**Background**

A shop that sells to FPV pilots wants a very light 5-inch quadcopter, ready built except for its battery. Pilots fly it through video goggles, crash it often and repair it at the field. The maker is a small sheet-cutting and electronics workshop. It can't cut carbon-fibre laminate, and its printer takes no soft filament.

**Goals**

- 500 aircraft a year.
- Mass without battery: 180 g.
- Lift a battery of up to 220 g, with thrust of at least three times the take-off weight.
- Carry a digital video unit and a camera. The camera's tilt can be set from level to 45° up.
- After a crash, the structure under one motor can be replaced with hand tools, without soldering.
- A hard landing that puts 75 N upward on one motor leaves no permanent bend.

**Constraints**

- Fits a case compartment 330 × 330 mm and 70 mm high, with propellers fitted and battery removed.
- Three-blade propellers, 127 mm across.
- Battery: three cells, 11.1 V nominal, up to 105 × 34 × 25 mm, with an XT30 plug rated at 30 A.
- Video unit: 29 × 29 mm, 14.6 mm high over its screw heads, with four M2 threads on a 20 mm square.
- Camera: 14 mm wide, with an M2 thread in each side.
- Pilots fit their own spares. Motor seats take four M2 screws on a 12 mm circle, or two M3 screws 16 mm apart. Flight electronics mount with M2 screws on a 26 mm or a 20 mm square.
- Flown outdoors in dry weather, from grass and bare ground.

**Design reasoning**

## What flight and landing ask

At the mass limits the aircraft takes off at 180 + 220 = 400 g, or 3.9 N. Three times that is 11.8 N, so each rotor must give 2.9 N.

The landing is harder on the frame. 75 N on 0.4 kg is 188 m/s², so a 220 g battery presses on its seat with about 40 N.

## Rotors far enough out for the battery

The battery lies crosswise on top, centred between the rotors. Under the frame it would meet the ground first. Crosswise, its length adds little pitch inertia to that of the nose.

The battery's corner is 17 mm from the middle in x and 52.5 mm in y. That corner settles the motor diagonal:

| Motor diagonal | Battery corner to propeller disc | Verdict |
|---|---|---|
| 220 mm | 2.3 mm | too close for a strapped load |
| 235 mm | 9.3 mm | chosen |

At 235 mm the discs also pass 4 mm outside a nose 31 mm wide. At 220 mm they would overlap it in plan. A wider diagonal would fit the case, but lengthens and loads the arms for nothing.

## Arms that come off one at a time

| Layout | For | Against |
|---|---|---|
| One plate with four arms | fewest joints | one bent arm scraps the plate |
| Separate arms, straight roots | simple | only 18 mm of root fits in the ring's corner |
| Separate arms, forked roots | 29 mm of grip | larger blank |

The forked arm wins. Its root lies between two square rings, held by a corner screw and two mid-side screws that it shares with its neighbours. The 75 N landing load acts 66 mm outside the ring's ear. The fork ends therefore press down with 75 × 66 / 29 = 170 N, shared by two screws; a straight root would see 280 N.

To change an arm, the pilot cuts its ties, lifts the motor off on its leads, takes out three frame screws and slides the arm out. One shape serves all four corners, with the right-hand pair turned over. Each tip reaches 19 mm from the motor's axis, 6 mm beyond the bell, forward on the front arms and outward on the rear ones.

## Sheet metal in place of carbon laminate

The arm's shank is 8 mm wide and 3 mm thick, a section modulus of 12 mm³. At 75 N it sees 75 × 66 / 12 = 412 MPa. Phenolic laminate would break and 6061 aluminium would bend. 7075-T6 yields near 500 MPa, so the shank bears about 91 N.

The bottom plate is 1 mm and the top plate 1.2 mm, both 7075. At its middle slot the top plate keeps 10.6 mm of width between its two large windows, or 2.5 mm³. The battery's 40 N, over 61 mm between standoffs, puts 40 × 61 / 4 / 2.5 = 244 MPa there, about half of yield. The clamp plate lies on the forks all round and spans nothing in flight, so phenolic at half the density would do there. On landing, though, each ear takes 75 + 170 = 245 N, 6 mm outside its standoff. On a section modulus of 9 mm³ that is 245 × 6 / 9 = 163 MPa, and phenolic breaks at 100 to 150 MPa. The clamp plate is therefore 7075 too, 2 mm thick, which yields near 500 MPa. It is 6 g heavier, less 1 g of press nuts: its mid-side holes are tapped M3, as press nuts would sit too near the edge of so hard a sheet.

## A nose as high as the video unit

The video unit needs 14.6 mm. Arm, clamp plate and a 10 mm standoff add up to 3 + 2 + 10 = 15 mm. Stock 15 mm standoffs at the nose therefore keep the two long plates parallel, with 0.4 mm over the unit's screw heads.

Two soft cheeks push over the nose standoffs and hold the camera by its side threads. Tightening the screws sets the tilt by friction. A wedge on each cheek, behind the camera, stops it at 0° and 55°.

## Thrust through a 30 A plug

I choose a 2203 motor of 3390 rpm/V, which gives 2.8 mN·m per ampere: 0.028 N·m lasting at 10 A and 0.056 N·m peak at 20 A. The propeller is estimated to give 5.3 N and take 0.040 N·m at 26,000 rpm. At full throttle the four would draw 4 × 0.040 / 0.0028 = 57 A from the battery.

The plug can't change, so the processor measures the current and scales the throttles back to hold 30 A. That gives about 21,500 rpm:

- Thrust: 5.3 × (21.5 / 26)² = 3.6 N a rotor, 14.5 N in all.
- Torque: 0.040 × (21.5 / 26)² = 0.027 N·m, against a lasting 0.028 N·m. That is too close for an estimate, so the windings' temperature must be measured at 30 A before release.

Of the two 3 × 7 × 3 mm bearings in each motor, the lower carries this thrust, and both take the propeller's side loads.

The arm is a spring of 3 × 71,000 × 18 / 66³ = 13 N/mm under some 20 g, so it rings near 130 Hz, or 8,000 rpm. Hover with a 60 g battery is near 9,000 rpm, which is close. The control board therefore hangs in rubber grommets, to shield its gyroscope; whether they do at these speeds is to be measured in flight.

## Pieces and how they are made

| Piece | Count | Material | Process |
|---|---|---|---|
| Arm | 4 | 7075, 3 mm | laser-cut, anodised |
| Bottom plate, top plate | 1 each | 7075, 1 and 1.2 mm | laser-cut, anodised |
| Clamp plate | 1 | 7075, 2 mm | laser-cut, tapped, anodised |
| Camera cheeks | left and right | TPU | injection moulded |
| Grip pad | 1 | rubber, 2 mm | die-cut |
| Control board | 1 | FR4, eight layers | etched, placed, reflowed |

At 500 aircraft a year, laser cutting needs no press tool and lets the flat pieces take any outline, provided that every feature goes right through. The cheeks must be soft, and the printer can't make them, so they justify a mould.

Bought: motors, propellers, video unit, camera, antennas, receiver, capacitor, plug, strap, standoffs, spacers, grommets, sockets, nuts, screws and ties.

## Leads and the order of building

Three leads run along the top of each arm under two ties, cross the ring and end under the board. The battery leads keep a loop of slack under the board, so the plug can come up behind a fitted battery. The six-way video plug and the four-way receiver plug can't be crossed.

1. Stand the corner and nose screws in the bottom plate. Add the arms, the clamp plate and the standoffs.
2. Fit the mid-side screws, video unit, cheeks, camera and motors.
3. Lay the 49 × 38 mm board in the ring's 52 mm opening and solder its leads from above.
4. Build up the top plate with strap, receiver, video antenna and board studs. Plug in the video antenna, the video unit and the receiver, and lower the plate.
5. Fit the six deck screws and the board nuts. Tie the leads and stick on the pad.
6. Set the 30 A limit, check rotation, and fit the propellers last.

## Check against the brief

| Target | Verdict |
|---|---|
| 180 g without battery | **Missed**: about 216 g (frame 90, motors 57, propellers with their screws 10.4, board 10, video 26, leads 8, rest 15) |
| Thrust three times take-off weight | To be tested: 14.5 N against 4.3 N at 436 g, 3.4 times by estimate |
| Tilt 0 to 45° | Met: 0 to 55° |
| Structure under one motor replaceable, no soldering | Met: three frame screws, four motor screws and the ties |
| 75 N on one motor | To be tested: by the sums the shank bears 91 N, and at 75 N the clamp plate's ears see 163 MPa, where 7075 yields near 500 MPa |
| 330 × 330 × 70 mm | Met: 293 × 293 × 57 mm |
| Battery 105 × 34 × 25 mm | Met: 9.3 mm clear of the discs |
| Mounting patterns and video unit | Met, but the grip pad covers the 20 mm square and must be cut for its screw heads |
| Dry outdoor use, from grass and bare ground | To be tested: motors and board are open to grit |
| 500 a year | Not shown: it means two a working day, or 14 laser-cut pieces; assembly hours and cost are still to be worked out |

Weak spots, open where no remedy is named:

- The metal frame causes most of the excess mass. Arms and plates bought ready cut in carbon-fibre laminate, some 40% lighter than 7075, would save about 0.4 × 80 = 32 g and, with 1 g of press nuts in a clamp plate that takes no thread, leave 185 g, if their shanks, forks and ears pass the 75 N landing too. Will the buyer pay for them and accept the last 5 g, or accept 216 g?
- The current limit is a setting. If it is forgotten, full throttle overloads the plug. There is no fuse. The firmware therefore refuses to arm without the 30 A limit, and lets no pilot raise it. The manual demands the same limit of any spare board, but nothing on the aircraft enforces it there. Either the motors must be wound for fewer rpm/V, so that full throttle itself stays within 30 A, or the buyer must agree to rely on the manual.
- The board relies on the air of flight and would overheat at 30 A in still air. It therefore carries a temperature sensor at its power transistors, by which the processor scales the throttles back before they overheat. Like the transistors, the sensor is not drawn.
- The battery can't slide fore and aft. With the heaviest one, the centre of mass is estimated within 7 mm of the rotors' middle, so the front rotors work about 7 / 83 = 8% harder, and the thrust test must include this.
- The cheeks stand about 1 mm ahead of a level lens, but don't cover it at steep tilt. They must reach further forward and up, or the buyer must take the camera as a wearing part.

The model that follows has the 7075 frame, not one of carbon-fibre laminate. It can't be released before the tests named above are passed and the buyer has answered on the mass, the current limit and the lens.

design.py (build123d, millimetres) builds the pieces and their assembly, and ends with product, the parts list, where each made piece names the folder of its shop programs. Its other words: bodies: what moves as one, the first standing still; joins: how the copies of a body hold; joints: a tree, each at 0 in the pose drawn; holds_by: the pair that keeps a setting, or hand, or load; stops: copies that meet at the end of a range; cables: drawn only; order: each copy with the way it comes from, and how far; show: about six seconds of the product at work; in_place: wound, tied or threaded where it sits; yearly: how many are made in a year; spec: the ratings, loads, sizes and flows of such a product; drives: what moves each axis; tools: tool points with their payload; balances: it walks, flies, swims or balances. Part 1 of 2:

FILE: design.py
"""An ultralight 5-inch FPV quadcopter, long nose, without its battery. The nose points to -x."""
import math

from build123d import *


# ---- Frame
# The clamp plate's ears hold the arms down on a hard landing, so it is 7075 like the other plates
WHEELBASE = 235
BOTTOM_T, ARM_T, CLAMP_T, TOP_T = 1, 3, 2, 1.2
CORNER, MID_SIDE = 30.5, 31.5  # screw places from the centre
OPENING, OPENING_R = 52, 7
RING_SIDE, RING_EAR, RING_BUMP = 34, 41.5, 36
NOSE_X, NOSE_Y, NOSE_HALF = -86, 12.5, 15.5  # nose standoffs, and half the nose's width
M3_CLEAR, M2_CLEAR = 3.2, 2.2
STANDOFF_D, STANDOFF_SHORT, STANDOFF_LONG, STANDOFF_CHAMFER = 5, 10, 15, 0.3
SCREWS = {3: (5.5, 3, 2.5), 2: (3.8, 2, 1.5)}  # ISO 4762: head diameter, head height, key
BUTTON_D, BUTTON_H, BUTTON_KEY, MOTOR_SCREW_L = 3.5, 1.2, 1.3, 6  # M2 button heads under the motors

Z_BOTTOM = SCREWS[3][1]  # it stands on its screw heads
Z_ARM = Z_BOTTOM + BOTTOM_T
Z_CLAMP = Z_ARM + ARM_T
Z_STANDOFF = Z_CLAMP + CLAMP_T
Z_TOP = Z_STANDOFF + STANDOFF_SHORT
Z_DECK = Z_TOP + TOP_T

ROOT_R = CORNER * math.sqrt(2)
ARM_L = WHEELBASE / 2 - ROOT_R  # corner screw to motor
SHANK_W, PRONG_IN, PRONG_OUT, PRONG_GAP = 8, 27.5, 35, 0.2
MOTOR_PAD = [(-9.5, -SHANK_W / 2, 6), (-5, -7.3, 5), (12, -14.5, 1.5), (14.3, -12.2, 1.5), (9.3, 1.7, 8), (5.8, 7.2, 8), (-2.5, 10.5, 8), (-8, 10.5, 3), (-13, SHANK_W / 2, 6)]
MOTOR_CIRCLE, MOTOR_CIRCLE_M3, MOTOR_CENTRE_HOLE = 12, 16, 6.6  # motor faces: 4 x M2 on 12, 2 x M3 on 16

BOARD_HOLES, SMALL_BOARD_HOLES = 26, 20  # flight controller patterns 26 x 26 and 20 x 20, M2
STRAP_X, SLOT_L, SLOT_W = 17.2, 19, 2.2
VENT_L, VENT_W, DECK_HOLE = 13.5, 3.5, 6
WINDOW_X, WINDOW_IN, WINDOW_OUT = 27, 14.8, 26
VIDEO_X, VIDEO_HOLES, VIDEO_REAR_HOLE = -51.5, 20, 3.5  # video unit pattern 20 x 20, M2
ANTENNA_X = -73

# ---- Motor 2203, a bought unit; heights from the arm's top face
FOOT_H, FOOT_W, FOOT_R, WAIST = 2.5, 3.6, 8.2, 3.4
BOSS_D, TUBE_D, BASE_H, BASE_BORE = 9.8, 9, 8.8, 6
BEARING_BORE, BEARING_D, BEARING_W = 3, 7, 3  # bearing 683
STATOR_D, STATOR_H, TEETH, POLES = 22, 3, 12, 14
STATOR_Z = BASE_H - STATOR_H
YOKE_R, SHOE_R, TOOTH_W, COIL_RISE = 6, 10.3, 1.8, 1
SLEEVE = [(7.5, 6.2, 2.8), (14, 6.6, 3.6), (21, 5.8, 2.2)]  # distance from the motor's axis, width, height
SLEEVE_FROM, SLEEVE_TO = SLEEVE[0][0], SLEEVE[-1][0]
BELL_D, RING_BORE, RING_Z, RING_H = 25.6, 24, 5.4, 4.4
MAGNET_T, MAGNET_H, MAGNET_ARC = 0.8, 3.5, 17  # grade N45SH
CAP_Z, CAP_TOP = RING_Z + RING_H, 12.5
SPIGOT_BORE, SPIGOT_H, CASTLE_H = 22.6, 0.7, 0.8  # the cap's spigot in the ring, and its teeth that space the magnets
RIM_H, RIM_CHAMFER, CAP_FLOOR = 1.3, 0.4, 10.4
CAP_HUB_D, CAP_HUB_Z, CAP_THREAD_L = 9.5, 9.1, 3.1
SPOKES, SPOKE_W, FORK_R, FORK_ANGLE, CAP_WINDOW_R, CAP_CORNER_R = 5, 1.2, 6.6, 22, 11.2, 0.8
SHAFT_D, SHAFT_END, COLLAR_D, PIN_D, PIN_H = BEARING_BORE - 0.04, -1.7, 4.2, 1.47, 3
SHIM_T, CLIP_T, CLIP_D, GROOVE_D, END_PLAY = 0.3, 0.6, 6, 2.3, 0.05  # DIN 6799 2.3 under a shim
CLIP_Z = -SHIM_T - END_PLAY - CLIP_T

# ---- Propeller 5 x 2 x 3, bought; T-mount: 1.5 pin and two M2 screws 5 apart
PROP_D, PROP_PITCH, BLADES, ROOT_ANGLE = 127, 50.8, 3, 21
HUB_D, HUB_H, HUB_DRAFT, HUB_EDGE_R, PROP_BORE, PROP_SCREWS = 9.5, 5.5, 1, 0.3, 1.5, 5
TRAILING_EDGE, CAMBER = 0.2, 0.025
BLADE = [  # radius, width in plan, height of the chord's middle, thickness, sweep of the chord's middle
    (3, 5.8, 2.6, 3, 0), (7, 7.2, 2.5, 1.9, 0), (12, 9.2, 2.5, 1.55, 0), (20, 10.5, 2.5, 1.25, 0), (30, 10.3, 2.8, 1, 0),
    (41, 8.9, 3.1, 0.8, 0), (52, 7, 3.3, 0.6, 0), (59, 5.7, 3.5, 0.5, 0), (62, 4.9, 3.7, 0.45, 0.1), (PROP_D / 2 - 0.05, 3.4, 3.8, 0.4, 0.7)]

CAMERA_X, CAMERA_Z, CAMERA_W, CAMERA_TILT, TILT_MOST = -96, Z_ARM + 10, 14, 12, 55  # nano camera: 14 wide, M2 side threads
CAMERA_BACK, CAMERA_FRONT, LENS_D, LENS_FRONT = 5, 5, 12.5, 10
CHEEK_T, CHEEK_EDGE_R, CHEEK_TUBE_D, CHEEK_WALL, CHEEK_RECESS_D = 4, 1.2, 8.6, 2.5, 5
CHEEK_BORE = STANDOFF_D - 0.05  # the soft sleeve stretches over the standoff
TILT_STOP_FLANK, TILT_STOP_L = 6, 4  # a wedge; the camera's back lies on one flank at each end of the tilt
CHEEK_LIP, EAR_PLAY = 1.2, 0.3  # the sleeve laps over the ears of both plates, and stops short of the top plate
CHEEK_BACK, EAR_R = -89.5, NOSE_HALF - NOSE_Y + EAR_PLAY
CHEEK = [(CHEEK_BACK, Z_ARM - CHEEK_LIP, 0), (-100.5, Z_ARM - CHEEK_LIP, 7), (-108.5, CAMERA_Z - 2, 4), (-103.5, CAMERA_Z + 7, 9),
         (-95.5, CAMERA_Z + 13.5, 2.5), (CHEEK_BACK, Z_TOP + CHEEK_LIP, 0)]

# ---- Electrics
VIDEO_W, VIDEO_H, VIDEO_FOOT, VIDEO_POSTS, VIDEO_POST_D, VIDEO_SHELL_T = 29, 13, 1, 25.5, 3.2, 2.6
VIDEO_FIN_W, VIDEO_CHAMFER, VIDEO_SCREW_H = 17, 0.4, 0.6
UFL_D, UFL_H, UFL_PLUG_D, UFL_PLUG_H, UFL_TAIL, COAX_D = 2, 1.25, 3, 2.2, 3, 1.1  # U.FL socket and right-angle plug
VIDEO_UFL, VIDEO_NOTCH_W = (-12, -5), 5  # the socket stands on the upper board, in a notch of the top shell
STALK_D, STALK_FOOT, STALK_BEND, STALK_L, STALK_LEAN = 3.4, Z_TOP - 4.5, Z_DECK + 4, 21, 8
RADOME_D, RADOME_H = 15, 11.5
BOARD_L, BOARD_W, BOARD_T, BOARD_R, BOARD_HOLE = 49, 38, 1.6, 2, 3.2
SPACER_H, GROMMET_D, GROMMET_LIP, NUT_H = 4, 5, 1.5, 1.6
Z_BOARD = Z_TOP - SPACER_H - GROMMET_LIP - BOARD_T
PHASE_X, PHASE_YS = 22.8, (3, 9, 15)  # motor lead pads along the front and rear edges
BATTERY_PADS = [(3.3, -16.4), (8.3, -16.4)]  # plus, minus
CAPACITOR_PADS = [(12, -17.6), (14.4, -17.6)]
BATTERY_HOLE, PHASE_HOLE, CAPACITOR_HOLE = 2, 1.4, 0.9  # plated holes for the leads
SOCKET_X, SOCKET_PITCH, SOCKET_DEEP, SOCKET_H, SOCKET_PLUG = -5, 1, 4.3, 2.9, 2  # JST SH
VIDEO_WAYS, RECEIVER_WAYS = 6, 4  # neither plug fits the other's socket
USB_W, USB_DEEP, USB_H, USB_PROUD = 8.94, 7.35, 3.26, 0.5  # USB type C
CAPACITOR_AT, CAPACITOR_D, CAPACITOR_L = (10.5, -30), 8, 11.5
PLUG_AT, PLUG_LEAN, PLUG_W, PLUG_T, PLUG_H, PLUG_CUPS, PLUG_PITCH = (7.8, -19, Z_DECK + 9.5), 3, 10.2, 5.2, 20, 9, 5  # XT30
PACK_AMPS = 30  # what the plug bears; the processor limits the pack's current to it
RECEIVER_X, RECEIVER, RECEIVER_PCB_T = -27.5, (11, 18, 3.5), 0.8
RECEIVER_UFL = (-3, -11, -1.8)  # on the underside of a tab that the heat-shrink leaves bare
DIPOLE_R, DIPOLE_L, DIPOLE_HUB_L, DIPOLE_HUB_T, DIPOLE_STEM = 69.5, 57, 20, 2.6, (-6.5, 5)
DIPOLE_RIBS, DIPOLE_RIB_PITCH = 3, 1.5
LEAD_D, LEAD_PITCH, BATTERY_LEAD_D = 1.6, 1.7, 3
TIE_W, TIE_T, TIE_HEAD, TIE_RADII, BRIDGE_HALF = 2.5, 1, (4.5, 4.5, 3.3), (60, 93), 1.95
ANTENNA_Y, STALK_TIE_Z = -(BRIDGE_HALF + TIE_T + STALK_D / 2), Z_DECK + TIE_HEAD[0] / 2
PAD_L, PAD_W, PAD_T, PAD_NOTCH_R = 24, 26, 2, 3
STRAP_W, STRAP_T = 15, 1.2

ON_FLOOR = (Align.CENTER, Align.CENTER, Align.MIN)
HANGING = (Align.CENTER, Align.CENTER, Align.MAX)


def turned(x, y, angle):
    a = math.radians(angle)
    return x * math.cos(a) - y * math.sin(a), x * math.sin(a) + y * math.cos(a)


def mirrored(corners):
    """The corners of the other half of an outline, in running order."""
    return [(x, -y, r) for x, y, r in reversed(corners)]


def outline(corners):
    """A face through corners (x, y, radius)."""
    with BuildSketch() as sketch:
        points = [c[:2] for c in corners]
        area = sum(a[0] * b[1] - b[0] * a[1] for a, b in zip(points, points[1:] + points[:1]))
        Polygon(*(points if area > 0 else points[::-1]), align=None)
        for x, y, r in corners:
            if r:
                fillet(sketch.vertices().sort_by_distance((x, y, 0))[0], r)
    return sketch.sketch


def section(points):
    """Half the section of a round piece, from (radius, height), ready to revolve about z."""
    return Plane.XZ * outline([(r, z, 0) for r, z in points])


def square(pitch, x=0):
    return [(x + i * pitch / 2, j * pitch / 2) for i, j in ((1, 1), (-1, 1), (-1, -1), (1, -1))]


CORNERS = square(2 * CORNER)
MID_SIDES = [turned(MID_SIDE, 0, a) for a in (0, 90, 180, 270)]
NOSE_POSTS = [(NOSE_X, NOSE_Y), (NOSE_X, -NOSE_Y)]
MOTOR_HOLES = [turned(MOTOR_CIRCLE / 2, 0, a) for a in (45, 135, 225, 315)]
CAP_HOLES = [turned(PROP_SCREWS / 2, 0, a) for a in (0, 90, 180, 270)]  # one pair is used
RING_QUARTER = [(RING_BUMP, 0, 6), (RING_SIDE, 6, 8), (RING_SIDE, 18, 30), (RING_EAR, RING_EAR, 6), (18, RING_SIDE, 30), (6, RING_SIDE, 8)]
RING = [(*turned(x, y, a), r) for a in (0, 90, 180, 270) for x, y, r in RING_QUARTER]
NOSE_END = [(NOSE_X - 3, NOSE_HALF, 3), (NOSE_X - 3, 10, 2.2), (NOSE_X + 4, 6.5, 7)]


def nose_windows():
    """Two half-moon vents at the video unit and two triangles for the antenna and its ties."""
    vent = [(VIDEO_X - 7, 2, 1.1), (VIDEO_X + 7, 2, 1.1), (VIDEO_X + 3.5, 7.5, 5), (VIDEO_X - 3.5, 7.5, 5)]
    triangle = [(ANTENNA_X, 0.6, 1.1), (ANTENNA_X + 6.5, 7.5, 1.1), (ANTENNA_X - 6.5, 7.5, 1.1)]
    return [outline(c) for half in (vent, triangle) for c in (half, mirrored(half))]


def make_arm():
    """Origin on the corner screw, at half thickness. The prongs end in half holes round the mid-side screws."""
    prong = [(PRONG_IN, PRONG_GAP, 0.5), (PRONG_OUT, PRONG_GAP, 0.5), (RING_SIDE, 8, 20), (RING_SIDE, RING_SIDE - SHANK_W / math.sqrt(2), 25)]
    prong = [(*turned(x - CORNER, y - CORNER, -45), r) for x, y, r in prong]
    crotch = ((PRONG_IN - CORNER) * math.sqrt(2), 0, 9)
    notch = turned(MID_SIDE - CORNER, -CORNER, -45)
    with BuildPart() as arm:
        with BuildSketch():
            add(outline([crotch, *prong, *[(ARM_L + u, v, r) for u, v, r in MOTOR_PAD], *mirrored(prong)]))
            with Locations((0, 0), notch, (notch[0], -notch[1])):
                Circle(M3_CLEAR / 2, mode=Mode.SUBTRACT)
            with Locations((ARM_L, 0)):
                Circle(MOTOR_CENTRE_HOLE / 2, mode=Mode.SUBTRACT)
                with Locations(*MOTOR_HOLES):
                    Circle(M2_CLEAR / 2, mode=Mode.SUBTRACT)
                with PolarLocations((MOTOR_CIRCLE + MOTOR_CIRCLE_M3) / 4, 2, -45):
                    SlotCenterToCenter((MOTOR_CIRCLE_M3 - MOTOR_CIRCLE) / 2, M2_CLEAR, mode=Mode.SUBTRACT)
                with PolarLocations(MOTOR_CIRCLE_M3 / 2, 2, -45):
                    Circle(M3_CLEAR / 2, mode=Mode.SUBTRACT)
        extrude(amount=ARM_T / 2, both=True)
    return arm.part


def make_clamp_plate():
    with BuildPart() as plate:
        with BuildSketch():
            add(outline(RING))
            RectangleRounded(OPENING, OPENING, OPENING_R, mode=Mode.SUBTRACT)
        extrude(amount=CLAMP_T)
        with Locations(*CORNERS):
            Hole(M3_CLEAR / 2)
        with Locations(*MID_SIDES):
            Hole(3 / 2)  # tapped M3: cut 2.5 wide, drawn at the thread's full width
    return plate.part


def make_bottom_plate():
    half = [*RING[1:10], (-33, NOSE_HALF, 5), *NOSE_END]
    with BuildPart() as plate:
        with BuildSketch():
            add(outline([RING[0], *half, *mirrored(half)]))
            RectangleRounded(OPENING, OPENING, OPENING_R, mode=Mode.SUBTRACT)
            add(nose_windows(), mode=Mode.SUBTRACT)
        extrude(amount=BOTTOM_T)
        with Locations(*CORNERS, *MID_SIDES, *NOSE_POSTS):
            Hole(M3_CLEAR / 2)
        with Locations(*square(VIDEO_HOLES, VIDEO_X)):
            Hole(M2_CLEAR / 2)
    return plate.part


def make_top_plate():
    half = [(36.8, 9, 12), (RING_SIDE, 18, 12), (RING_SIDE, RING_SIDE, 3.5), (-33, RING_SIDE, 3.5), (-43, NOSE_HALF, 16), *NOSE_END]
    lugs = [(x + dx, WINDOW_IN + dy, 3) for x in (-BOARD_HOLES / 2, BOARD_HOLES / 2) for dx, dy in ((-4, 0), (0, 1.5), (4, 0))]
    window = [(WINDOW_X, WINDOW_IN, 2.5), (WINDOW_X, WINDOW_OUT, 8), (-WINDOW_X, WINDOW_OUT, 8), (-WINDOW_X, WINDOW_IN, 2.5), *lugs]
    video = square(VIDEO_HOLES, VIDEO_X)
    with BuildPart() as plate:
        with BuildSketch():
            add(outline(half + mirrored(half)))
            add([outline(window), outline(mirrored(window)), *nose_windows()], mode=Mode.SUBTRACT)
            with GridLocations(STRAP_X, 0, 5, 1):
                SlotOverall(SLOT_L, SLOT_W, rotation=90, mode=Mode.SUBTRACT)
            with GridLocations(3 * STRAP_X, 0, 2, 1):
                SlotOverall(VENT_L, VENT_W, rotation=90, mode=Mode.SUBTRACT)
        extrude(amount=TOP_T)
        with GridLocations(STRAP_X, 0, 2, 1):
            Hole(DECK_HOLE / 2)
        with Locations(*CORNERS, *NOSE_POSTS):
            Hole(M3_CLEAR / 2)
        with Locations(*square(BOARD_HOLES), *square(SMALL_BOARD_HOLES), *video[1:3]):
            Hole(M2_CLEAR / 2)
        with Locations(video[0], video[3]):
            Hole(VIDEO_REAR_HOLE / 2)
    return plate.part


def standoff(length):
    """Tapped M3 right through."""
    with BuildPart() as post:
        Cylinder(STANDOFF_D / 2, length, align=ON_FLOOR)
        chamfer(post.edges().filter_by(GeomType.CIRCLE), STANDOFF_CHAMFER)
        Hole(3 / 2)
    return post.part


def make_standoff():
    return standoff(STANDOFF_SHORT)


def make_knurled_standoff():
    # The knurl lies inside the cheek's sleeve and is left undrawn
    return standoff(STANDOFF_LONG)


def make_motor_base():
    """Four feet under a bearing tube; the stator seats on the boss."""
    foot = [(FOOT_R, -FOOT_W / 2, 2), (FOOT_R, FOOT_W / 2, 2), (WAIST, WAIST, 4)]
    with BuildPart() as base:
        with BuildSketch():
            add(outline([(*turned(x, y, a), r) for a in (45, 135, 225, 315) for x, y, r in foot]))
        extrude(amount=FOOT_H)
        with Locations((0, 0, FOOT_H)):
            Cylinder(BOSS_D / 2, STATOR_Z - FOOT_H, align=ON_FLOOR)
        with Locations((0, 0, STATOR_Z)):
            Cylinder(TUBE_D / 2, STATOR_H, align=ON_FLOOR)
        chamfer(base.edges().group_by(Axis.Z)[-1], 0.2)
        Hole(BASE_BORE / 2)
        with Locations((0, 0, 0), (0, 0, BASE_H - BEARING_W)):
            Cylinder(BEARING_D / 2, BEARING_W, align=ON_FLOOR, mode=Mode.SUBTRACT)
        with Locations(*MOTOR_HOLES):
            Cylinder(2 / 2, FOOT_H, align=ON_FLOOR, mode=Mode.SUBTRACT)
    return base.part


def make_stator_core():
    with BuildPart() as core:
        with BuildSketch(Plane.XY.offset(STATOR_Z)):
            Circle(STATOR_D / 2)
            Circle(SHOE_R, mode=Mode.SUBTRACT)
            with PolarLocations(SHOE_R, TEETH, 180 / TEETH):
                Rectangle(2, 1.3, mode=Mode.SUBTRACT)
            with PolarLocations((YOKE_R + SHOE_R) / 2, TEETH):
                Rectangle(SHOE_R - YOKE_R + 0.4, TOOTH_W)
            Circle(YOKE_R)
            Circle(TUBE_D / 2, mode=Mode.SUBTRACT)
        extrude(amount=STATOR_H)
    return core.part


def make_stator_winding():
    """Twelve coils and the ring of their links."""
    inner, outer = YOKE_R + 0.2, SHOE_R - 0.4
    with BuildPart() as coil:
        for x, width in ((inner, 2.9), (outer, 4.4)):
            with BuildSketch(Plane.YZ.offset(x)):
                with Locations((0, STATOR_Z + STATOR_H / 2)):
                    RectangleRounded(width, STATOR_H + 2 * COIL_RISE, 1.2)
        loft()
        with Locations((inner, 0, STATOR_Z)):
            Box(2 * SHOE_R, TOOTH_W, STATOR_H, align=ON_FLOOR, mode=Mode.SUBTRACT)
    with BuildPart() as winding:
        with PolarLocations(0, TEETH):
            add(coil.part)
        with BuildSketch(Plane.XY.offset(STATOR_Z - COIL_RISE - 0.5)):
            Circle(outer - 1)
            Circle(inner + 1, mode=Mode.SUBTRACT)
        extrude(amount=0.7)
    return winding.part


def make_lead_sleeve():
    """The three leads leave the winding in a sleeve that lies on the arm and tapers onto them."""
    rise = SLEEVE[0][2] / 2
    with BuildPart() as sleeve:
        for distance, width, height in SLEEVE:
            with BuildSketch(Plane.YZ.offset(-distance)):
                with Locations((0, height / 2)):
                    SlotOverall(width, height)
        loft()
        with BuildSketch(Plane.XY.offset(rise)):
            with Locations((-SLEEVE_FROM - 1, 0)):
                SlotOverall(5, 1.8, rotation=90)
        extrude(amount=STATOR_Z - COIL_RISE - 0.5 - rise)
    return sleeve.part


def cap_windows():
    """One small window inside a spoke's fork, and one large window between two spokes."""
    with BuildSketch() as web:
        Circle(CAP_WINDOW_R)
        Circle(CAP_HUB_D / 2 + 0.2, mode=Mode.SUBTRACT)
        with PolarLocations(0, SPOKES):
            SlotCenterPoint((FORK_R / 2, 0), (FORK_R, 0), SPOKE_W, mode=Mode.SUBTRACT)
            for side in (1, -1):
                end = turned(CAP_WINDOW_R + 0.5, 0, side * FORK_ANGLE)
                SlotCenterPoint(((FORK_R + end[0]) / 2, end[1] / 2), end, SPOKE_W, mode=Mode.SUBTRACT)
        fillet(web.vertices().filter_by(lambda v: math.hypot(v.X, v.Y) > CAP_WINDOW_R - 0.01), CAP_CORNER_R)
        fillet(web.vertices().filter_by(lambda v: math.hypot(v.X, v.Y) < CAP_HUB_D / 2 + 0.21), CAP_CORNER_R)
        for k in range(SPOKES):
            fillet(web.vertices().sort_by_distance(turned(FORK_R + 1, 0, k * 360 / SPOKES))[0], CAP_CORNER_R)
        for k in range(2 * SPOKES):
            corner = turned(FORK_R - 0.3, (-1) ** k * SPOKE_W / 2, k // 2 * 360 / SPOKES)
            fillet(web.vertices().sort_by_distance(corner)[0], CAP_CORNER_R)
    return [web.faces().sort_by_distance(turned(9, 0, a))[0] for a in (0, 180 / SPOKES)]


def make_bell_cap():
    # The motor's steel shaft, 3 mm right up into the hub, is drawn as one with the spoked cap
    r, ring, under = SHAFT_D / 2, RING_BORE / 2, CAP_Z - SPIGOT_H
    pin = [(0, CAP_TOP + PIN_H), (PIN_D / 2 - 0.3, CAP_TOP + PIN_H), (PIN_D / 2, CAP_TOP + PIN_H - 0.3), (PIN_D / 2, CAP_TOP)]
    dish = [(CAP_HUB_D / 2, CAP_TOP), (BELL_D / 2 - RIM_CHAMFER, CAP_Z + RIM_H), (BELL_D / 2, CAP_Z + RIM_H - RIM_CHAMFER), (BELL_D / 2, CAP_Z),
            (ring, CAP_Z), (ring, under), (SPIGOT_BORE / 2, under), (SPIGOT_BORE / 2, CAP_FLOOR), (CAP_HUB_D / 2, CAP_FLOOR), (CAP_HUB_D / 2, CAP_HUB_Z)]
    shaft = [(COLLAR_D / 2, CAP_HUB_Z), (COLLAR_D / 2, BASE_H), (r, BASE_H), (r, -SHIM_T), (GROOVE_D / 2, -SHIM_T), (GROOVE_D / 2, CLIP_Z), (r, CLIP_Z),
             (r, SHAFT_END + 0.3), (r - 0.3, SHAFT_END), (0, SHAFT_END)]
    with BuildPart() as castle:
        inner, outer = SPIGOT_BORE / 2 + 0.1, ring - 0.1
        revolve(section([(inner, under - CASTLE_H), (outer, under - CASTLE_H), (outer, under), (inner, under)]), Axis.Z, 360 / POLES - MAGNET_ARC)
    with BuildPart() as cap:
        revolve(section(pin + dish + shaft), Axis.Z)
        with PolarLocations(0, POLES, MAGNET_ARC):
            add(castle.part)
        with BuildSketch():
            with PolarLocations(0, SPOKES):
                add(cap_windows())
        extrude(amount=CAP_TOP, mode=Mode.SUBTRACT)
        with Locations(*[(x, y, CAP_TOP) for x, y in CAP_HOLES]):
            Cylinder(2 / 2, CAP_THREAD_L, align=HANGING, mode=Mode.SUBTRACT)
    return cap.part


def tube(outside, bore, height, z=0):
    with BuildPart() as ring:
        with BuildSketch(Plane.XY.offset(z)):
            Circle(outside / 2)
            Circle(bore / 2, mode=Mode.SUBTRACT)
        extrude(amount=height)
    return ring.part


def make_flux_ring():
    return tube(BELL_D, RING_BORE, RING_H)


def make_magnet():
    r, top = RING_BORE / 2, CAP_Z - SPIGOT_H
    with BuildPart() as magnet:
        revolve(section([(r - MAGNET_T, top - MAGNET_H), (r, top - MAGNET_H), (r, top), (r - MAGNET_T, top)]), Axis.Z, MAGNET_ARC)
    return magnet.part


def make_motor_bearing():
    # Rings, balls and shields are drawn as one, and the shaft with play so that it turns in them
    with BuildPart() as bearing:
        Cylinder(BEARING_D / 2, BEARING_W, align=ON_FLOOR)
        Hole(BEARING_BORE / 2)
        with BuildSketch(Plane.XY, Plane.XY.offset(BEARING_W - 0.3)):
            Circle(BEARING_D / 2 - 0.6)
            Circle(COLLAR_D / 2, mode=Mode.SUBTRACT)
        extrude(amount=0.3, mode=Mode.SUBTRACT)
    return bearing.part


def make_shim():
    return tube(COLLAR_D, BEARING_BORE + 0.1, SHIM_T)


def make_e_clip():
    with BuildPart() as clip:
        with BuildSketch():
            Circle(CLIP_D / 2)
            Circle(GROOVE_D / 2, mode=Mode.SUBTRACT)
            with Locations((CLIP_D / 2, 0)):
                Rectangle(CLIP_D, 1.94, mode=Mode.SUBTRACT)
        extrude(amount=CLIP_T)
    return clip.part


def blade_point(row, s, side):
    """A point of a blade's aerofoil (NACA four-digit thickness), s from the nose (0) to the trailing edge (1), on the back (1) or the face (-1)."""
    r, width, z, thickness, sweep = row
    slope = min(PROP_PITCH / (2 * math.pi * r), math.tan(math.radians(ROOT_ANGLE)))
    form = 5 * (0.2969 * math.sqrt(s) - 0.126 * s - 0.3516 * s ** 2 + 0.2843 * s ** 3 - 0.1036 * s ** 4)
    half = form * (thickness - TRAILING_EDGE / 3) + s * TRAILING_EDGE / 2
    return r, width * (0.5 - s) - sweep, z + width * (slope * (0.5 - s) + 4 * CAMBER * s * (1 - s)) + side * half


def blade_section(row):
    """One curve from the trailing edge over the back, round the nose and along the face."""
    back, face = ([blade_point(row, (k / 6) ** 2, side) for k in range(7)] for side in (1, -1))
    points = back[::-1] + face[1:]
    with BuildLine() as edge:
        add(Edge.make_spline([Vector(p) for p in points], parameters=list(range(len(points)))))
        Line(face[-1], back[-1])
    return Face(edge.wire())


def make_propeller_ccw():
    with BuildPart() as blade:
        loft([blade_section(row) for row in BLADE])
    with BuildPart() as propeller:
        Cone(HUB_D / 2, HUB_D / 2 - HUB_H * math.tan(math.radians(HUB_DRAFT)), HUB_H, align=ON_FLOOR)
        fillet(propeller.edges().sort_by(Axis.Z)[-1], HUB_EDGE_R)
        with PolarLocations(0, BLADES):
            add(blade.part)
        Hole(PROP_BORE / 2)
        with GridLocations(PROP_SCREWS, 0, 2, 1):
            Hole(M2_CLEAR / 2)
    return propeller.part


def make_propeller_cw():
    with BuildPart() as propeller:
        add(mirror(make_propeller_ccw(), Plane.XZ, mode=Mode.PRIVATE))
    return propeller.part


def make_cheek_left():
    """A guard plate beside the camera, on a sleeve that is pushed over the knurled standoff."""
    inside = Plane.XZ.offset(CAMERA_W / 2)
    with BuildPart() as cheek:
        extrude(inside * outline(CHEEK), CHEEK_T)
        fillet(cheek.faces().sort_by(Axis.Y)[0].edges().filter_by(lambda e: e.center().X < CHEEK_BACK - 0.1), CHEEK_EDGE_R)
        with BuildSketch(Plane.XY.offset(Z_ARM - CHEEK_LIP)):
            with Locations((NOSE_X, -NOSE_Y)):
                Circle(CHEEK_TUBE_D / 2)
            Polygon((CHEEK_BACK, -CAMERA_W / 2), (CHEEK_BACK, -NOSE_Y), (NOSE_X + 3, -NOSE_Y + 2.5), (NOSE_X, -CAMERA_W / 2), align=None)
            with Locations((NOSE_X, -NOSE_Y)):
                Circle(CHEEK_BORE / 2, mode=Mode.SUBTRACT)
        extrude(amount=STANDOFF_LONG + 2 * CHEEK_LIP)
        with BuildSketch(Plane.XY.offset(Z_ARM - CHEEK_LIP - EAR_PLAY), Plane.XY.offset(Z_TOP - EAR_PLAY)):
            with Locations((NOSE_X - EAR_R, -NOSE_Y - EAR_R)):
                RectangleRounded(4 * EAR_R, 4 * EAR_R, EAR_R, align=Align.MIN)
            with Locations((NOSE_X, -NOSE_Y)):
                Rectangle(CHEEK_TUBE_D, CHEEK_TUBE_D + 1, align=(Align.MIN, Align.CENTER))
        extrude(amount=CHEEK_LIP + EAR_PLAY, mode=Mode.SUBTRACT)
        with BuildSketch(inside):
            with Locations((CAMERA_X + CAMERA_BACK, CAMERA_Z - CAMERA_BACK * math.tan(math.radians(TILT_MOST / 2)))):
                upper = turned(TILT_STOP_FLANK, 0, 90 - TILT_MOST)
                Polygon((0, 0), (0, -TILT_STOP_FLANK), (upper[0], -TILT_STOP_FLANK), upper, align=None)
        extrude(amount=-TILT_STOP_L)
        with Locations(inside.offset(CHEEK_T)):
            with Locations((CAMERA_X, CAMERA_Z)):
                CounterBoreHole(M2_CLEAR / 2, CHEEK_RECESS_D / 2, CHEEK_T - CHEEK_WALL)
    return cheek.part


def make_cheek_right():
    with BuildPart() as cheek:
        add(mirror(make_cheek_left(), Plane.XZ, mode=Mode.PRIVATE))
    return cheek.part


def make_camera():
    """Origin on the tilt axis; it looks along -x."""
    with BuildPart() as camera:
        with BuildSketch(Plane.YZ.offset(-CAMERA_FRONT)):
            RectangleRounded(CAMERA_W, CAMERA_W, 1.5)
        extrude(amount=CAMERA_FRONT + CAMERA_BACK)
        barrel = [(CAMERA_FRONT, 0), (CAMERA_FRONT, 4.5), (6, 4.5), (7, LENS_D / 2), (LENS_FRONT - 0.4, LENS_D / 2), (LENS_FRONT, LENS_D / 2 - 0.4),
                  (LENS_FRONT, LENS_D / 2 - 1), (LENS_FRONT - 1, LENS_D / 2 - 1.8), (LENS_FRONT - 1, 0)]
        revolve(outline([(-x, r, 0) for x, r in barrel]), Axis.X)
        with Locations(Plane.XZ.offset(CAMERA_W / 2), Plane.XZ.reverse().offset(CAMERA_W / 2)):
            Hole(2 / 2, 3.5)
    return camera.part


def make_lens():
    with BuildPart() as lens:
        with BuildSketch():
            with BuildLine():
                Polyline((-LENS_FRONT - 0.3, 0), (1 - LENS_FRONT, 0), (1 - LENS_FRONT, 4))
                RadiusArc((1 - LENS_FRONT, 4), (-LENS_FRONT - 0.3, 0), -7)
            make_face()
        revolve(axis=Axis.X)
    return lens.part


VIDEO_LAYERS = [VIDEO_FOOT + k * (VIDEO_H - VIDEO_SHELL_T) / 2 for k in range(3)]


def make_video_unit():
    """Three finned aluminium shells, screwed together at four corner posts."""
    top = VIDEO_FOOT + VIDEO_H
    with BuildPart() as shell:
        for turn in (0, 90):
            fin = Box(VIDEO_W, VIDEO_FIN_W, VIDEO_SHELL_T, rotation=(0, 0, turn), align=ON_FLOOR, mode=Mode.PRIVATE)
            add(fin.chamfer(VIDEO_CHAMFER, None, fin.edges().filter_by(lambda e: e.length < VIDEO_W - 1)))
        Box(VIDEO_POSTS + 0.5, VIDEO_POSTS + 0.5, VIDEO_SHELL_T, align=ON_FLOOR)
    with BuildPart() as post:
        Cylinder(VIDEO_POST_D / 2 - 0.2, VIDEO_H, align=ON_FLOOR)
        with Locations(*[(0, 0, z - VIDEO_FOOT) for z in VIDEO_LAYERS]):
            Cylinder(VIDEO_POST_D / 2 + 0.15, VIDEO_SHELL_T, align=ON_FLOOR)
        chamfer(post.edges().filter_by(GeomType.CIRCLE).filter_by(lambda e: e.radius > VIDEO_POST_D / 2), VIDEO_CHAMFER / 2)
        with Locations((0, 0, VIDEO_H)):
            Cylinder(VIDEO_POST_D / 2 - 0.3, VIDEO_SCREW_H, align=ON_FLOOR)
        with BuildSketch(Plane.XY.offset(VIDEO_H)):
            Rectangle(1.5, 0.4)
            Rectangle(0.4, 1.5)
        extrude(amount=VIDEO_SCREW_H, mode=Mode.SUBTRACT)
    with BuildPart() as unit:
        with Locations(*[(0, 0, z) for z in VIDEO_LAYERS]):
            add(shell.part)
        with Locations(*[(x, y, VIDEO_FOOT) for x, y in square(VIDEO_POSTS)]):
            add(post.part)
        with Locations(*square(VIDEO_HOLES)):
            Cylinder(2, VIDEO_FOOT, align=ON_FLOOR)
            Hole(2 / 2)
        with Locations((0, 0, VIDEO_LAYERS[1])):
            Box(10, 4, VIDEO_SHELL_T, align=ON_FLOOR, mode=Mode.SUBTRACT)
        with BuildSketch(Plane.XY.offset(top)):
            SlotCenterPoint((VIDEO_UFL[0] - VIDEO_NOTCH_W / 2, VIDEO_UFL[1]), VIDEO_UFL, VIDEO_NOTCH_W)
        extrude(amount=-VIDEO_SHELL_T, mode=Mode.SUBTRACT)
    return unit.part


def make_video_boards():
    """The two boards between the shells, joined by their connector; the upper one carries the antenna's socket."""
    with BuildPart() as boards:
        for z in VIDEO_LAYERS[:2]:
            with BuildSketch(Plane.XY.offset(z + VIDEO_SHELL_T)):
                Rectangle(VIDEO_W - 1, VIDEO_W - 1)
                with Locations(*square(VIDEO_POSTS)):
                    Rectangle(5, 5, mode=Mode.SUBTRACT)
            extrude(amount=VIDEO_LAYERS[1] - VIDEO_LAYERS[0] - VIDEO_SHELL_T)
        with Locations((0, 0, VIDEO_LAYERS[1])):
            Box(10, 4, VIDEO_SHELL_T, align=ON_FLOOR)
        with Locations((*VIDEO_UFL, VIDEO_LAYERS[2])):
            Cylinder(UFL_D / 2, UFL_H, align=ON_FLOOR)
    return boards.part


def make_antenna_plug():
    """U.FL, pressed onto its socket. Origin on the board; the lead leaves toward -x."""
    with BuildPart() as plug:
        Cylinder(UFL_PLUG_D / 2, UFL_PLUG_H, align=ON_FLOOR)
        with Locations((0, 0, UFL_PLUG_H)):
            Box(UFL_TAIL, COAX_D + 0.5, COAX_D + 0.3, align=(Align.MAX, Align.CENTER, Align.MAX))
        Cylinder(UFL_D / 2, UFL_H, align=ON_FLOOR, mode=Mode.SUBTRACT)
        chamfer(plug.edges().group_by(Axis.Z)[0].sort_by(SortBy.RADIUS)[0], 0.3)
    return plug.part


LEANING = Pos(0, 0, STALK_BEND) * Rot(0, STALK_LEAN, 0)


def make_antenna_stalk():
    with BuildPart() as stalk:
        with Locations((0, 0, STALK_FOOT)):
            Cylinder(STALK_D / 2, STALK_BEND - STALK_FOOT + 0.2, align=ON_FLOOR)
        with Locations(LEANING):
            Cylinder(STALK_D / 2 - 0.02, STALK_L, align=ON_FLOOR)
            with Locations((0, 0, STALK_L)):
                Cylinder(2.4, 4, align=HANGING)
    return stalk.part


def make_antenna_cap():
    r = RADOME_D / 2
    with BuildPart() as cap:
        revolve(Plane.XZ * outline([(0, 0, 0), (r, 0, 1), (r, 2.5, 0), (r - 0.2, 2.7, 0), (r - 0.4, RADOME_H, 1.5), (r - 2.4, RADOME_H, 0), (r - 2.6, RADOME_H - 0.3, 0), (0, RADOME_H - 0.3, 0)]), Axis.Z)
    return cap.part


def make_control_board():
    with BuildPart() as board:
        with BuildSketch():
            RectangleRounded(BOARD_L, BOARD_W, BOARD_R)
        extrude(amount=BOARD_T)
        with Locations(*square(BOARD_HOLES)):
            Hole(BOARD_HOLE / 2)
        with Locations(*BATTERY_PADS):
            Hole(BATTERY_HOLE / 2)
        with Locations(*CAPACITOR_PADS):
            Hole(CAPACITOR_HOLE / 2)
        with Locations(*[(sx * PHASE_X, sy * y) for sx in (1, -1) for sy in (1, -1) for y in PHASE_YS]):
            Hole(PHASE_HOLE / 2)
    return board.part


def make_usb_socket():
    """Origin under the mouth; it opens toward +y."""
    with BuildPart() as socket:
        with BuildSketch(Plane.XZ):
            with Locations((0, USB_H / 2)):
                RectangleRounded(USB_W, USB_H, 1.3)
        extrude(amount=USB_DEEP)
        with BuildSketch(Plane.XZ):
            with Locations((0, USB_H / 2)):
                RectangleRounded(8.34, 2.56, 1.2)
                Rectangle(6.7, 0.7, mode=Mode.SUBTRACT)
        extrude(amount=6.2, mode=Mode.SUBTRACT)
    return socket.part


def signal_socket(ways):
    """A keyed socket with its plug in it. Origin under the mouth; it opens toward -y."""
    width = (ways + 2) * SOCKET_PITCH
    with BuildPart() as socket:
        Box(width, SOCKET_DEEP, SOCKET_H, align=(Align.CENTER, Align.MIN, Align.MIN))
        with Locations((0, 0, SOCKET_H / 2)):
            Box(width - 1, SOCKET_PLUG, SOCKET_H - 0.4, align=(Align.CENTER, Align.MAX, Align.CENTER))
    return socket.part


def make_video_socket():
    return signal_socket(VIDEO_WAYS)


def make_signal_socket():
    return signal_socket(RECEIVER_WAYS)


def make_grommet():
    h = BOARD_T + 2 * GROMMET_LIP
    with BuildPart() as grommet:
        revolve(section([(1, 0), (GROMMET_D / 2, 0), (GROMMET_D / 2, GROMMET_LIP), (BOARD_HOLE / 2, GROMMET_LIP), (BOARD_HOLE / 2, h - GROMMET_LIP),
                         (GROMMET_D / 2, h - GROMMET_LIP), (GROMMET_D / 2, h), (1, h)]), Axis.Z)
    return grommet.part


def make_spacer():
    """Tapped M2: it holds its screw in the top plate as a stud."""
    with BuildPart() as spacer:
        with BuildSketch():
            RegularPolygon(2, 6, major_radius=False)
            Circle(2 / 2, mode=Mode.SUBTRACT)
        extrude(amount=SPACER_H)
    return spacer.part


def make_receiver():
    with BuildPart() as receiver:
        Box(*RECEIVER, align=HANGING)
        fillet(receiver.edges().filter_by(Axis.Y), 1.2)
        with Locations(RECEIVER_UFL):
            Box(UFL_PLUG_D + 1, UFL_PLUG_D + 1.5, RECEIVER_PCB_T, align=ON_FLOOR)
            Cylinder(UFL_D / 2, UFL_H, align=HANGING)
    return receiver.part


def make_receiver_antenna():
    """A T dipole with a ribbed strain relief at each end of its hub; its stem lies along the arm's underside."""
    relief = DIPOLE_RIBS * DIPOLE_RIB_PITCH
    with BuildPart() as dipole:
        with BuildSketch():
            RectangleRounded(3.4, DIPOLE_HUB_L - 2 * relief, 0.6)
            with Locations((sum(DIPOLE_STEM) / 2, 0)):
                Rectangle(DIPOLE_STEM[1] - DIPOLE_STEM[0], 4)
        extrude(amount=-DIPOLE_HUB_T)
        with Locations(Pos(0, 0, -DIPOLE_HUB_T / 2) * Rot(90, 0, 0)):
            Cylinder(0.6, DIPOLE_L)
            Cylinder(0.9, DIPOLE_HUB_L - 1)
            for k in range(DIPOLE_RIBS):
                with Locations(*[(0, 0, side * (DIPOLE_HUB_L / 2 - 0.5 - k * DIPOLE_RIB_PITCH)) for side in (1, -1)]):
                    Cylinder(1.1 + 0.15 * k, 1)
    return dipole.part


def make_capacitor():
    with BuildPart() as can:
        Cylinder(CAPACITOR_D / 2, CAPACITOR_L, align=ON_FLOOR)
        fillet(can.edges().filter_by(GeomType.CIRCLE), 0.6)
    return can.part


def make_battery_plug():
    """XT30 with its solder cups sleeved; the sleeve rises in a ridge over the housing's back, and two pins stand in the keyed shroud."""
    with BuildPart() as plug:
        with BuildSketch():
            RectangleRounded(PLUG_W - 0.6, PLUG_T - 0.4, 1.5)
        extrude(amount=PLUG_CUPS)
        with BuildSketch(Plane.XY.offset(PLUG_CUPS)) as shroud:
            Rectangle(PLUG_W, PLUG_T)
            fillet(shroud.vertices().group_by(Axis.X)[-1], 2.2)
            fillet(shroud.vertices().group_by(Axis.X)[0], 0.8)
        extrude(amount=PLUG_H - PLUG_CUPS)
        with BuildSketch(Plane.XY.offset(PLUG_CUPS)):
            RectangleRounded(PLUG_W + 0.8, PLUG_T + 0.8, 1.6)
        extrude(amount=1.2, both=True, taper=18)
        with BuildSketch(Plane.XY.offset(PLUG_H)):
            RectangleRounded(PLUG_W - 1.4, PLUG_T - 1.4, 1.5)
            with GridLocations(PLUG_PITCH, 0, 2, 1):
                Circle(1, mode=Mode.SUBTRACT)
        extrude(amount=-6, mode=Mode.SUBTRACT)
    return plug.part


def make_grip_pad():
    with BuildPart() as pad:
        with BuildSketch() as blank:
            Rectangle(PAD_L, PAD_W)
            with Locations(*square(BOARD_HOLES)):
                Circle(PAD_NOTCH_R, mode=Mode.SUBTRACT)
            fillet(blank.vertices(), 0.8)
        extrude(amount=PAD_T)
    return pad.part


def make_battery_strap():
    """An empty loop through two slots; its end goes through the buckle behind and is laid back on itself. Heights from the deck."""
    x, t, under = STRAP_X - SLOT_W / 2, STRAP_T, -TOP_T
    inside = [(-x, under, 0), (-x, 1.5, 2), (-23, 10, 6), (-19.5, 22, 5), (x, 7.5, 7), (x, under, 0)]
    outside = [(-x - t, under - t, t), (-x - t, 1, 1), (-24.3, 9.7, 3), (-24, 11.5, 0), (-25.2, 11.5, 0.4), (-21.1, 25.2, 7.4),
               (x + 2 * t, 9.1, 9), (x + 2 * t, 2.5, 0.4), (x + t, 2.5, 0), (x + t, under - t, t)]
    with BuildPart() as strap:
        with BuildSketch(Plane.XZ.shift_origin((0, 0, Z_DECK))):
            add(outline(outside))
            add(outline(inside), mode=Mode.SUBTRACT)
        extrude(amount=STRAP_W / 2, both=True)
        with BuildSketch(Plane.YZ.offset(x + 0.3)):
            with Locations((0, Z_DECK + 4)):
                RectangleRounded(STRAP_W + 4, 7, 1.5)
                Rectangle(STRAP_W + 0.4, 3, mode=Mode.SUBTRACT)
        extrude(amount=2)
    return strap.part


def tie(bundle, head_at, head_turn=0):
    """A cable tie drawn tight round the corners (y, z, radius) of what it holds; its tail is cut off. It lies across x."""
    with BuildPart() as band:
        with BuildSketch(Plane.YZ):
            held = outline(bundle)
            add(held)
            offset(amount=TIE_T)
            add(held, mode=Mode.SUBTRACT)
        extrude(amount=TIE_W / 2, both=True)
        with BuildSketch(Plane.YZ):
            with Locations(Pos(*head_at) * Rot(0, 0, head_turn)):
                RectangleRounded(TIE_HEAD[1], TIE_HEAD[2], 0.6, align=(Align.CENTER, Align.MAX))
        extrude(amount=TIE_HEAD[0] / 2, both=True)
    return band.part


OVER_LEADS = [(SHANK_W / 2, Z_CLAMP, 0), (2.4, Z_CLAMP + LEAD_D + 0.2, 0.8), (-2.4, Z_CLAMP + LEAD_D + 0.2, 0.8), (-SHANK_W / 2, Z_CLAMP, 0)]


def make_arm_tie():
    return tie([(-SHANK_W / 2, Z_ARM, 0), (SHANK_W / 2, Z_ARM, 0), *OVER_LEADS], (2.8, Z_ARM - 0.05))


def make_dipole_tie():
    low = Z_ARM - DIPOLE_HUB_T
    return tie([(-SHANK_W / 2, Z_ARM, 0), (-2, low, 0), (2, low, 0), (SHANK_W / 2, Z_ARM, 0), *OVER_LEADS], (SHANK_W / 2 + 0.05, Z_CLAMP - 1), 90)


def make_bridge_tie():
    top = STALK_TIE_Z + TIE_W / 2
    return tie([(-BRIDGE_HALF, Z_TOP, 0), (BRIDGE_HALF, Z_TOP, 0), (BRIDGE_HALF, top, 0), (-BRIDGE_HALF, top, 0)], (BRIDGE_HALF + 0.05, top), 90)


def make_stalk_tie():
    r = STALK_D / 2
    return tie([(-r, -r, r - 0.01), (r + TIE_T, -r, 0), (r + TIE_T, r, 0), (-r, r, r - 0.01)], (-0.9, r + 0.05), 180)


def make_capacitor_tie():
    # Its head is turned from the rail's top to its outer edge, below the pad's face, where no pack rides on it
    r, y = CAPACITOR_D / 2, CAPACITOR_AT[1]
    return tie([(y - r, Z_TOP - 2 * r, r - 0.01), (y + r, Z_TOP - 2 * r, r - 0.01), (y + r, Z_DECK, 0), (y - r, Z_DECK, 0)], (y - r - 0.05, Z_TOP), -90)


def make_nut():
    with BuildPart() as nut:
        with BuildSketch():
            RegularPolygon(2, 6, major_radius=False)
            Circle(2 / 2, mode=Mode.SUBTRACT)
        extrude(amount=NUT_H)
    return nut.part


def make_screw(d, length):
    head_d, head_h, key = SCREWS[d]
    with BuildPart() as screw:
        Cylinder(head_d / 2, head_h, align=ON_FLOOR)
        Cylinder(d / 2, length, align=HANGING)
        ends = screw.edges().filter_by(GeomType.CIRCLE).sort_by(Axis.Z)
        chamfer([ends[0], ends[-1]], d / 10)
        with BuildSketch(Plane.XY.offset(head_h)):
            RegularPolygon(key / 2, 6, major_radius=False)
        extrude(amount=-0.55 * head_h, mode=Mode.SUBTRACT)
    return screw.part


def make_button_screw(length):
    """M2, with a low domed head."""
    with BuildPart() as screw:
        with BuildSketch(Plane.XZ):
            with BuildLine():
                Polyline((0.9, BUTTON_H), (0, BUTTON_H), (0, -length), (0.8, -length), (2 / 2, 0.2 - length), (2 / 2, 0), (BUTTON_D / 2, 0), (BUTTON_D / 2, 0.3))
                RadiusArc((BUTTON_D / 2, 0.3), (0.9, BUTTON_H), -BUTTON_D / 2)
            make_face()
        revolve(axis=Axis.Z)
        with BuildSketch(Plane.XY.offset(BUTTON_H)):
            RegularPolygon(BUTTON_KEY / 2, 6, major_radius=False)
        extrude(amount=-0.9, mode=Mode.SUBTRACT)
    return screw.part


def make_pan_screw(length):
    """ISO 7045 M2."""
    with BuildPart() as screw:
        Cylinder(2, 1.6, align=ON_FLOOR)
        fillet(screw.edges().sort_by(Axis.Z)[-1], 0.9)
        Cylinder(2 / 2, length, align=HANGING)
        with BuildSketch(Plane.XY.offset(1.6)):
            Rectangle(1.9, 0.45)
            Rectangle(0.45, 1.9)
        extrude(amount=-1, mode=Mode.SUBTRACT)
    return screw.part


# ---- Places. Rotors 1 to 4: name, the arm's heading, the first blade's heading, the hand (1 is anticlockwise from above)
ROTORS = [("rear right", 45, 35, 1), ("front right", 135, -38, -1), ("rear left", 315, -35, -1), ("front left", 225, -71, 1)]
HEADINGS = [heading for _, heading, _, _ in ROTORS]
DIPOLE_HEADING = HEADINGS[3]
UPSIDE_DOWN = Rot(180, 0, 0)


def on_arm(heading, radius, across, z):
    return (*turned(radius, across, heading), z)

MOTORS = [Pos(on_arm(h, WHEELBASE / 2, 0, Z_CLAMP)) * Rot(0, 0, h) for h in HEADINGS]
BELLS = [Pos(on_arm(h, WHEELBASE / 2, 0, Z_CLAMP)) * Rot(0, 0, blade) for _, h, blade, _ in ROTORS]
CAMERA = Pos(CAMERA_X, 0, CAMERA_Z) * Rot(0, CAMERA_TILT, 0)
PLUG = Pos(PLUG_AT) * Rot(0, PLUG_LEAN, 0)
VIDEO_PLUG = Pos(VIDEO_X, 0, Z_ARM) * Pos(*VIDEO_UFL, VIDEO_LAYERS[2]) * Rot(0, 0, 15)
DIPOLE_PLUG = Pos(RECEIVER_X, 0, Z_TOP) * Pos(RECEIVER_UFL) * Rot(0, 0, 70) * UPSIDE_DOWN
CAPACITOR_Z = Z_TOP - CAPACITOR_D / 2

if __name__ == "__main__":
    arm, post, knurled_post = make_arm(), make_standoff(), make_knurled_standoff()
    base, core, winding, sleeve = make_motor_base(), make_stator_core(), make_stator_winding(), make_lead_sleeve()
    cap, ring, magnet, bearing, shim, clip = make_bell_cap(), make_flux_ring(), make_magnet(), make_motor_bearing(), make_shim(), make_e_clip()
    ccw, cw = make_propeller_ccw(), make_propeller_cw()
    grommet, spacer, nut, arm_tie, antenna_plug = make_grommet(), make_spacer(), make_nut(), make_arm_tie(), make_antenna_plug()
    m3x6, m3x8, m3x10 = make_screw(3, 6), make_screw(3, 8), make_screw(3, 10)
    m2x4, m2x5, m2x8, m2x12, button = make_screw(2, 4), make_screw(2, 5), make_screw(2, 8), make_pan_screw(12), make_button_screw(MOTOR_SCREW_L)
    assembly = Compound(children=[
        Pos(0, 0, Z_BOTTOM) * make_bottom_plate(),  # Bottom plate-1
        *[Rot(0, 0, h) * Pos(ROOT_R, 0, Z_ARM + ARM_T / 2) * Rot(180 * (h < 180), 0, 0) * arm for h in HEADINGS],  # Arm
        Pos(0, 0, Z_CLAMP) * make_clamp_plate(),  # Clamp plate-1
        *[Pos(x, y, Z_BOTTOM) * UPSIDE_DOWN * m3x8 for x, y in MID_SIDES],  # Fork screw, nylon patch
        *[Pos(x, y, Z_BOTTOM) * UPSIDE_DOWN * m3x10 for x, y in CORNERS],  # Corner screw, nylon patch
        *[Pos(x, y, Z_STANDOFF) * post for x, y in CORNERS],  # Standoff
        *[Pos(x, y, Z_ARM) * knurled_post for x, y in NOSE_POSTS],  # Knurled standoff
        *[Pos(x, y, Z_BOTTOM) * UPSIDE_DOWN * m3x6 for x, y in NOSE_POSTS],  # Plate screw, nylon patch
        Pos(0, 0, Z_TOP) * make_top_plate(),  # Top plate-1
        *[Pos(x, y, Z_DECK) * m3x6 for x, y in CORNERS + NOSE_POSTS],  # Plate screw, nylon patch
        *[m * base for m in MOTORS],  # Motor base
        *[m * core for m in MOTORS],  # Stator core
        *[m * winding for m in MOTORS],  # Stator winding
        *[m * sleeve for m in MOTORS],  # Lead sleeve
        *[m * Pos(0, 0, z) * bearing for m in MOTORS for z in (0, BASE_H - BEARING_W)],  # Motor bearing
        *[m * Pos(x, y, -ARM_T) * UPSIDE_DOWN * button for m in MOTORS for x, y in MOTOR_HOLES],  # Motor screw, thread lock
        *[b * cap for b in BELLS],  # Bell cap
        *[b * Pos(0, 0, RING_Z) * ring for b in BELLS],  # Flux ring
        *[b * Rot(0, 0, k * 360 / POLES) * magnet for b in BELLS for k in range(POLES)],  # Rotor magnet
        *[b * Pos(0, 0, -SHIM_T - END_PLAY) * shim for b in BELLS],  # Shim
        *[b * Pos(0, 0, CLIP_Z) * clip for b in BELLS],  # E-clip
        *[b * Pos(0, 0, CAP_TOP) * ccw for b in (BELLS[0], BELLS[3])],  # Propeller CCW
        *[b * Pos(0, 0, CAP_TOP) * cw for b in (BELLS[1], BELLS[2])],  # Propeller CW
        *[b * Pos(s * PROP_SCREWS / 2, 0, CAP_TOP + HUB_H) * m2x8 for b in BELLS for s in (1, -1)],  # Hub screw, nylon patch
        Pos(0, 0, 0) * make_cheek_left(),  # Left cheek-1
        Pos(0, 0, 0) * make_cheek_right(),  # Right cheek-1
        CAMERA * make_camera(),  # Camera-1
        CAMERA * make_lens(),  # Camera lens-1
        *[CAMERA * Rot(s * 90, 0, 0) * Pos(0, 0, CAMERA_W / 2 + CHEEK_WALL) * m2x5 for s in (1, -1)],  # Camera screw, nylon patch
        Pos(VIDEO_X, 0, Z_ARM) * make_video_unit(),  # Video unit-1
        Pos(VIDEO_X, 0, Z_ARM) * make_video_boards(),  # Video unit boards-1
        *[Pos(x, y, Z_BOTTOM) * UPSIDE_DOWN * m2x4 for x, y in square(VIDEO_HOLES, VIDEO_X)],  # Video unit screw, thread lock
        Pos(ANTENNA_X, ANTENNA_Y, 0) * make_antenna_stalk(),  # Video antenna-1
        Pos(ANTENNA_X, ANTENNA_Y, 0) * LEANING * Pos(0, 0, STALK_L) * make_antenna_cap(),  # Video antenna cap-1
        *[place * antenna_plug for place in (VIDEO_PLUG, DIPOLE_PLUG)],  # Antenna plug
        Pos(ANTENNA_X, 0, 0) * make_bridge_tie(),  # Bridge tie-1
        Pos(ANTENNA_X, ANTENNA_Y, STALK_TIE_Z) * Rot(0, -90, 0) * make_stalk_tie(),  # Stalk tie-1
        Pos(0, 0, Z_BOARD) * make_control_board(),  # Control board-1
        Pos(0, BOARD_W / 2 + USB_PROUD, Z_BOARD + BOARD_T) * make_usb_socket(),  # USB socket-1
        Pos(SOCKET_X, -BOARD_W / 2 + 0.5, Z_BOARD + BOARD_T) * make_video_socket(),  # Video socket-1
        Pos(SOCKET_X, -BOARD_W / 2 + 0.5, Z_BOARD) * Rot(0, 180, 0) * make_signal_socket(),  # Signal socket-1
        *[Pos(x, y, Z_BOARD - GROMMET_LIP) * grommet for x, y in square(BOARD_HOLES)],  # Grommet
        *[Pos(x, y, Z_TOP - SPACER_H) * spacer for x, y in square(BOARD_HOLES)],  # Spacer
        *[Pos(x, y, Z_DECK) * m2x12 for x, y in square(BOARD_HOLES)],  # Board screw, thread lock
        *[Pos(x, y, Z_BOARD - GROMMET_LIP - NUT_H) * nut for x, y in square(BOARD_HOLES)],  # Board nut
        Pos(RECEIVER_X, 0, Z_TOP) * make_receiver(),  # Receiver-1
        Rot(0, 0, DIPOLE_HEADING) * Pos(DIPOLE_R, 0, Z_ARM) * make_receiver_antenna(),  # Receiver antenna-1
        Rot(0, 0, DIPOLE_HEADING) * Pos(DIPOLE_R + 3.1, 0, 0) * make_dipole_tie(),  # Dipole tie-1
        *[Rot(0, 0, h) * Pos(r, 0, 0) * arm_tie for h in HEADINGS for r in TIE_RADII],  # Arm tie
        Pos(*CAPACITOR_AT, CAPACITOR_Z) * Rot(0, 90, 0) * make_capacitor(),  # Capacitor-1
        Pos(CAPACITOR_AT[0] + 4.5, 0, 0) * make_capacitor_tie(),  # Capacitor tie-1
        PLUG * make_battery_plug(),  # Battery plug-1
        Pos(0, 0, Z_DECK) * make_grip_pad(),  # Grip pad-1
        Pos(0, 0, 0) * make_battery_strap(),  # Battery strap-1
    ])


def copies(name, first, last=None):
    return [f"{name}-{k}" for k in range(first, (last or first) + 1)]


def share(name, n, each):
    """The copies of a piece that belong to motor n."""
    return copies(name, (n - 1) * each + 1, n * each)


def thread(d, start, end, male=False):
    return {"male": male, "d": d, "pitch": {2: 0.4, 3: 0.5}[d], "from": list(start), "to": list(end)}


def point(place, x, y, z):
    return list((place * Pos(x, y, z)).position)


UP, DOWN = [0, 0, 1], [0, 0, -1]
NUMBERS = (1, 2, 3, 4)
PROPELLERS = ["Propeller CCW-1", "Propeller CW-1", "Propeller CW-2", "Propeller CCW-2"]
JOINTS = [f"rotor {name}" for name, *_ in ROTORS]
MOTOR = "brushless outrunner motor 2203, 3390 KV, 12.6 V, 20 A, sensorless, T-mount"
PROPELLER = "three-blade propeller 5 x 2, T-mount, polycarbonate"
VIDEO = "digital video transmitter 5.8 GHz, 7.4 to 26.4 V, 5 W"
NANO_CAMERA = "nano FPV camera 14 x 14, digital"
ANTENNA = "video antenna 5.8 GHz, circularly polarised, U.FL"
SHEET = {"material": "aluminium 7075-T6", "finish": "#1e1f21 anodised aluminium"}
CHEEK_TPU = {"material": "TPU", "finish": "#e8202e plastic"}
BLACK_ALLOY = {"material": "aluminium 7075", "finish": "#1b1b1d anodised aluminium"}
RED_ALLOY = {"material": "aluminium 7075", "finish": "#c4182a anodised aluminium"}
SMOKY = {"material": "PC", "finish": "#626468 plastic"}  # translucent
RED_LEAD = "#e0281e"
BLACK_TIE = {"material": "pa66", "finish": "black plastic", "grams": 0.1}


def stator(n):
    return [f"Motor base-{n}", f"Stator core-{n}", f"Stator winding-{n}", f"Lead sleeve-{n}", *share("Motor bearing", n, 2)]


def bell(n):
    return [f"Bell cap-{n}", f"Flux ring-{n}", f"Shim-{n}", f"E-clip-{n}", *share("Rotor magnet", n, POLES)]


def motor_steps(n):
    return [{"put": stator(n) + bell(n), "from": UP, "travel": 20}, {"put": share("Motor screw, thread lock", n, 4), "from": DOWN, "travel": 10}]


def motor_lead(heading, k):
    """Lead k of three: out of the sleeve, under both ties, over the ring's ear, past the standoff, to its pad under the board."""
    sx, sy = (math.copysign(1, v) for v in turned(1, 0, heading))
    side, z, inward = -sx * sy, Z_CLAMP + LEAD_D / 2 + 0.05, [*turned(-1, 0, heading), 0]
    across, pad_y, under = side * (1 - k) * LEAD_PITCH, PHASE_YS[k], Z_BOARD - LEAD_D / 2
    return [["frame", on_arm(heading, WHEELBASE / 2 - SLEEVE_TO, across, z), inward],
            ["frame", on_arm(heading, TIE_RADII[0] - 0.3, across, z), inward],
            ["frame", on_arm(heading, 52.5, across + side * 2, Z_STANDOFF + 1.1), [*turned(-1, side * 0.5, heading), 0.3]],
            ["frame", on_arm(heading, ROOT_R - 1, across + side * 5.6, Z_STANDOFF + 1.9), [*turned(-1, side * 0.12, heading), 0]],
            ["frame", [sx * PHASE_X, sy * pad_y, under], [-sx * (0.4, 0.6, 0.8)[k], -sy * (0.9, 0.8, 0.6)[k], 0]]]


def wire(d, colour, *way):
    return {"d": d, "finish": f"{colour} rubber", "through": [["frame", list(at), list(towards)] for at, towards in way]}


def ribbon(cores, *way):
    """30 AWG wires side by side, at the pitch of the signal sockets."""
    def beside(at, towards, k):
        x, y = turned(0, (k - (cores - 1) / 2) * SOCKET_PITCH, math.degrees(math.atan2(towards[1], towards[0])))
        return (at[0] + x, at[1] + y, at[2]), towards

    return [wire(0.7, "black", *[beside(*step, k) for step in way]) for k in range(cores)]


def slack(centre, radius, z, start, end):
    """A lead's way round a level arc, anticlockwise."""
    return [(point(Pos(*centre, z) * Rot(0, 0, angle), radius, 0, 0), (*turned(0, 1, angle), 0)) for angle in range(start, end + 1, 45)]


def coax_end(plug):
    """Where the lead leaves a U.FL plug, and its way."""
    return point(plug, -UFL_TAIL, 0, UFL_PLUG_H - (COAX_D + 0.3) / 2), list(-plug.x_axis.direction)
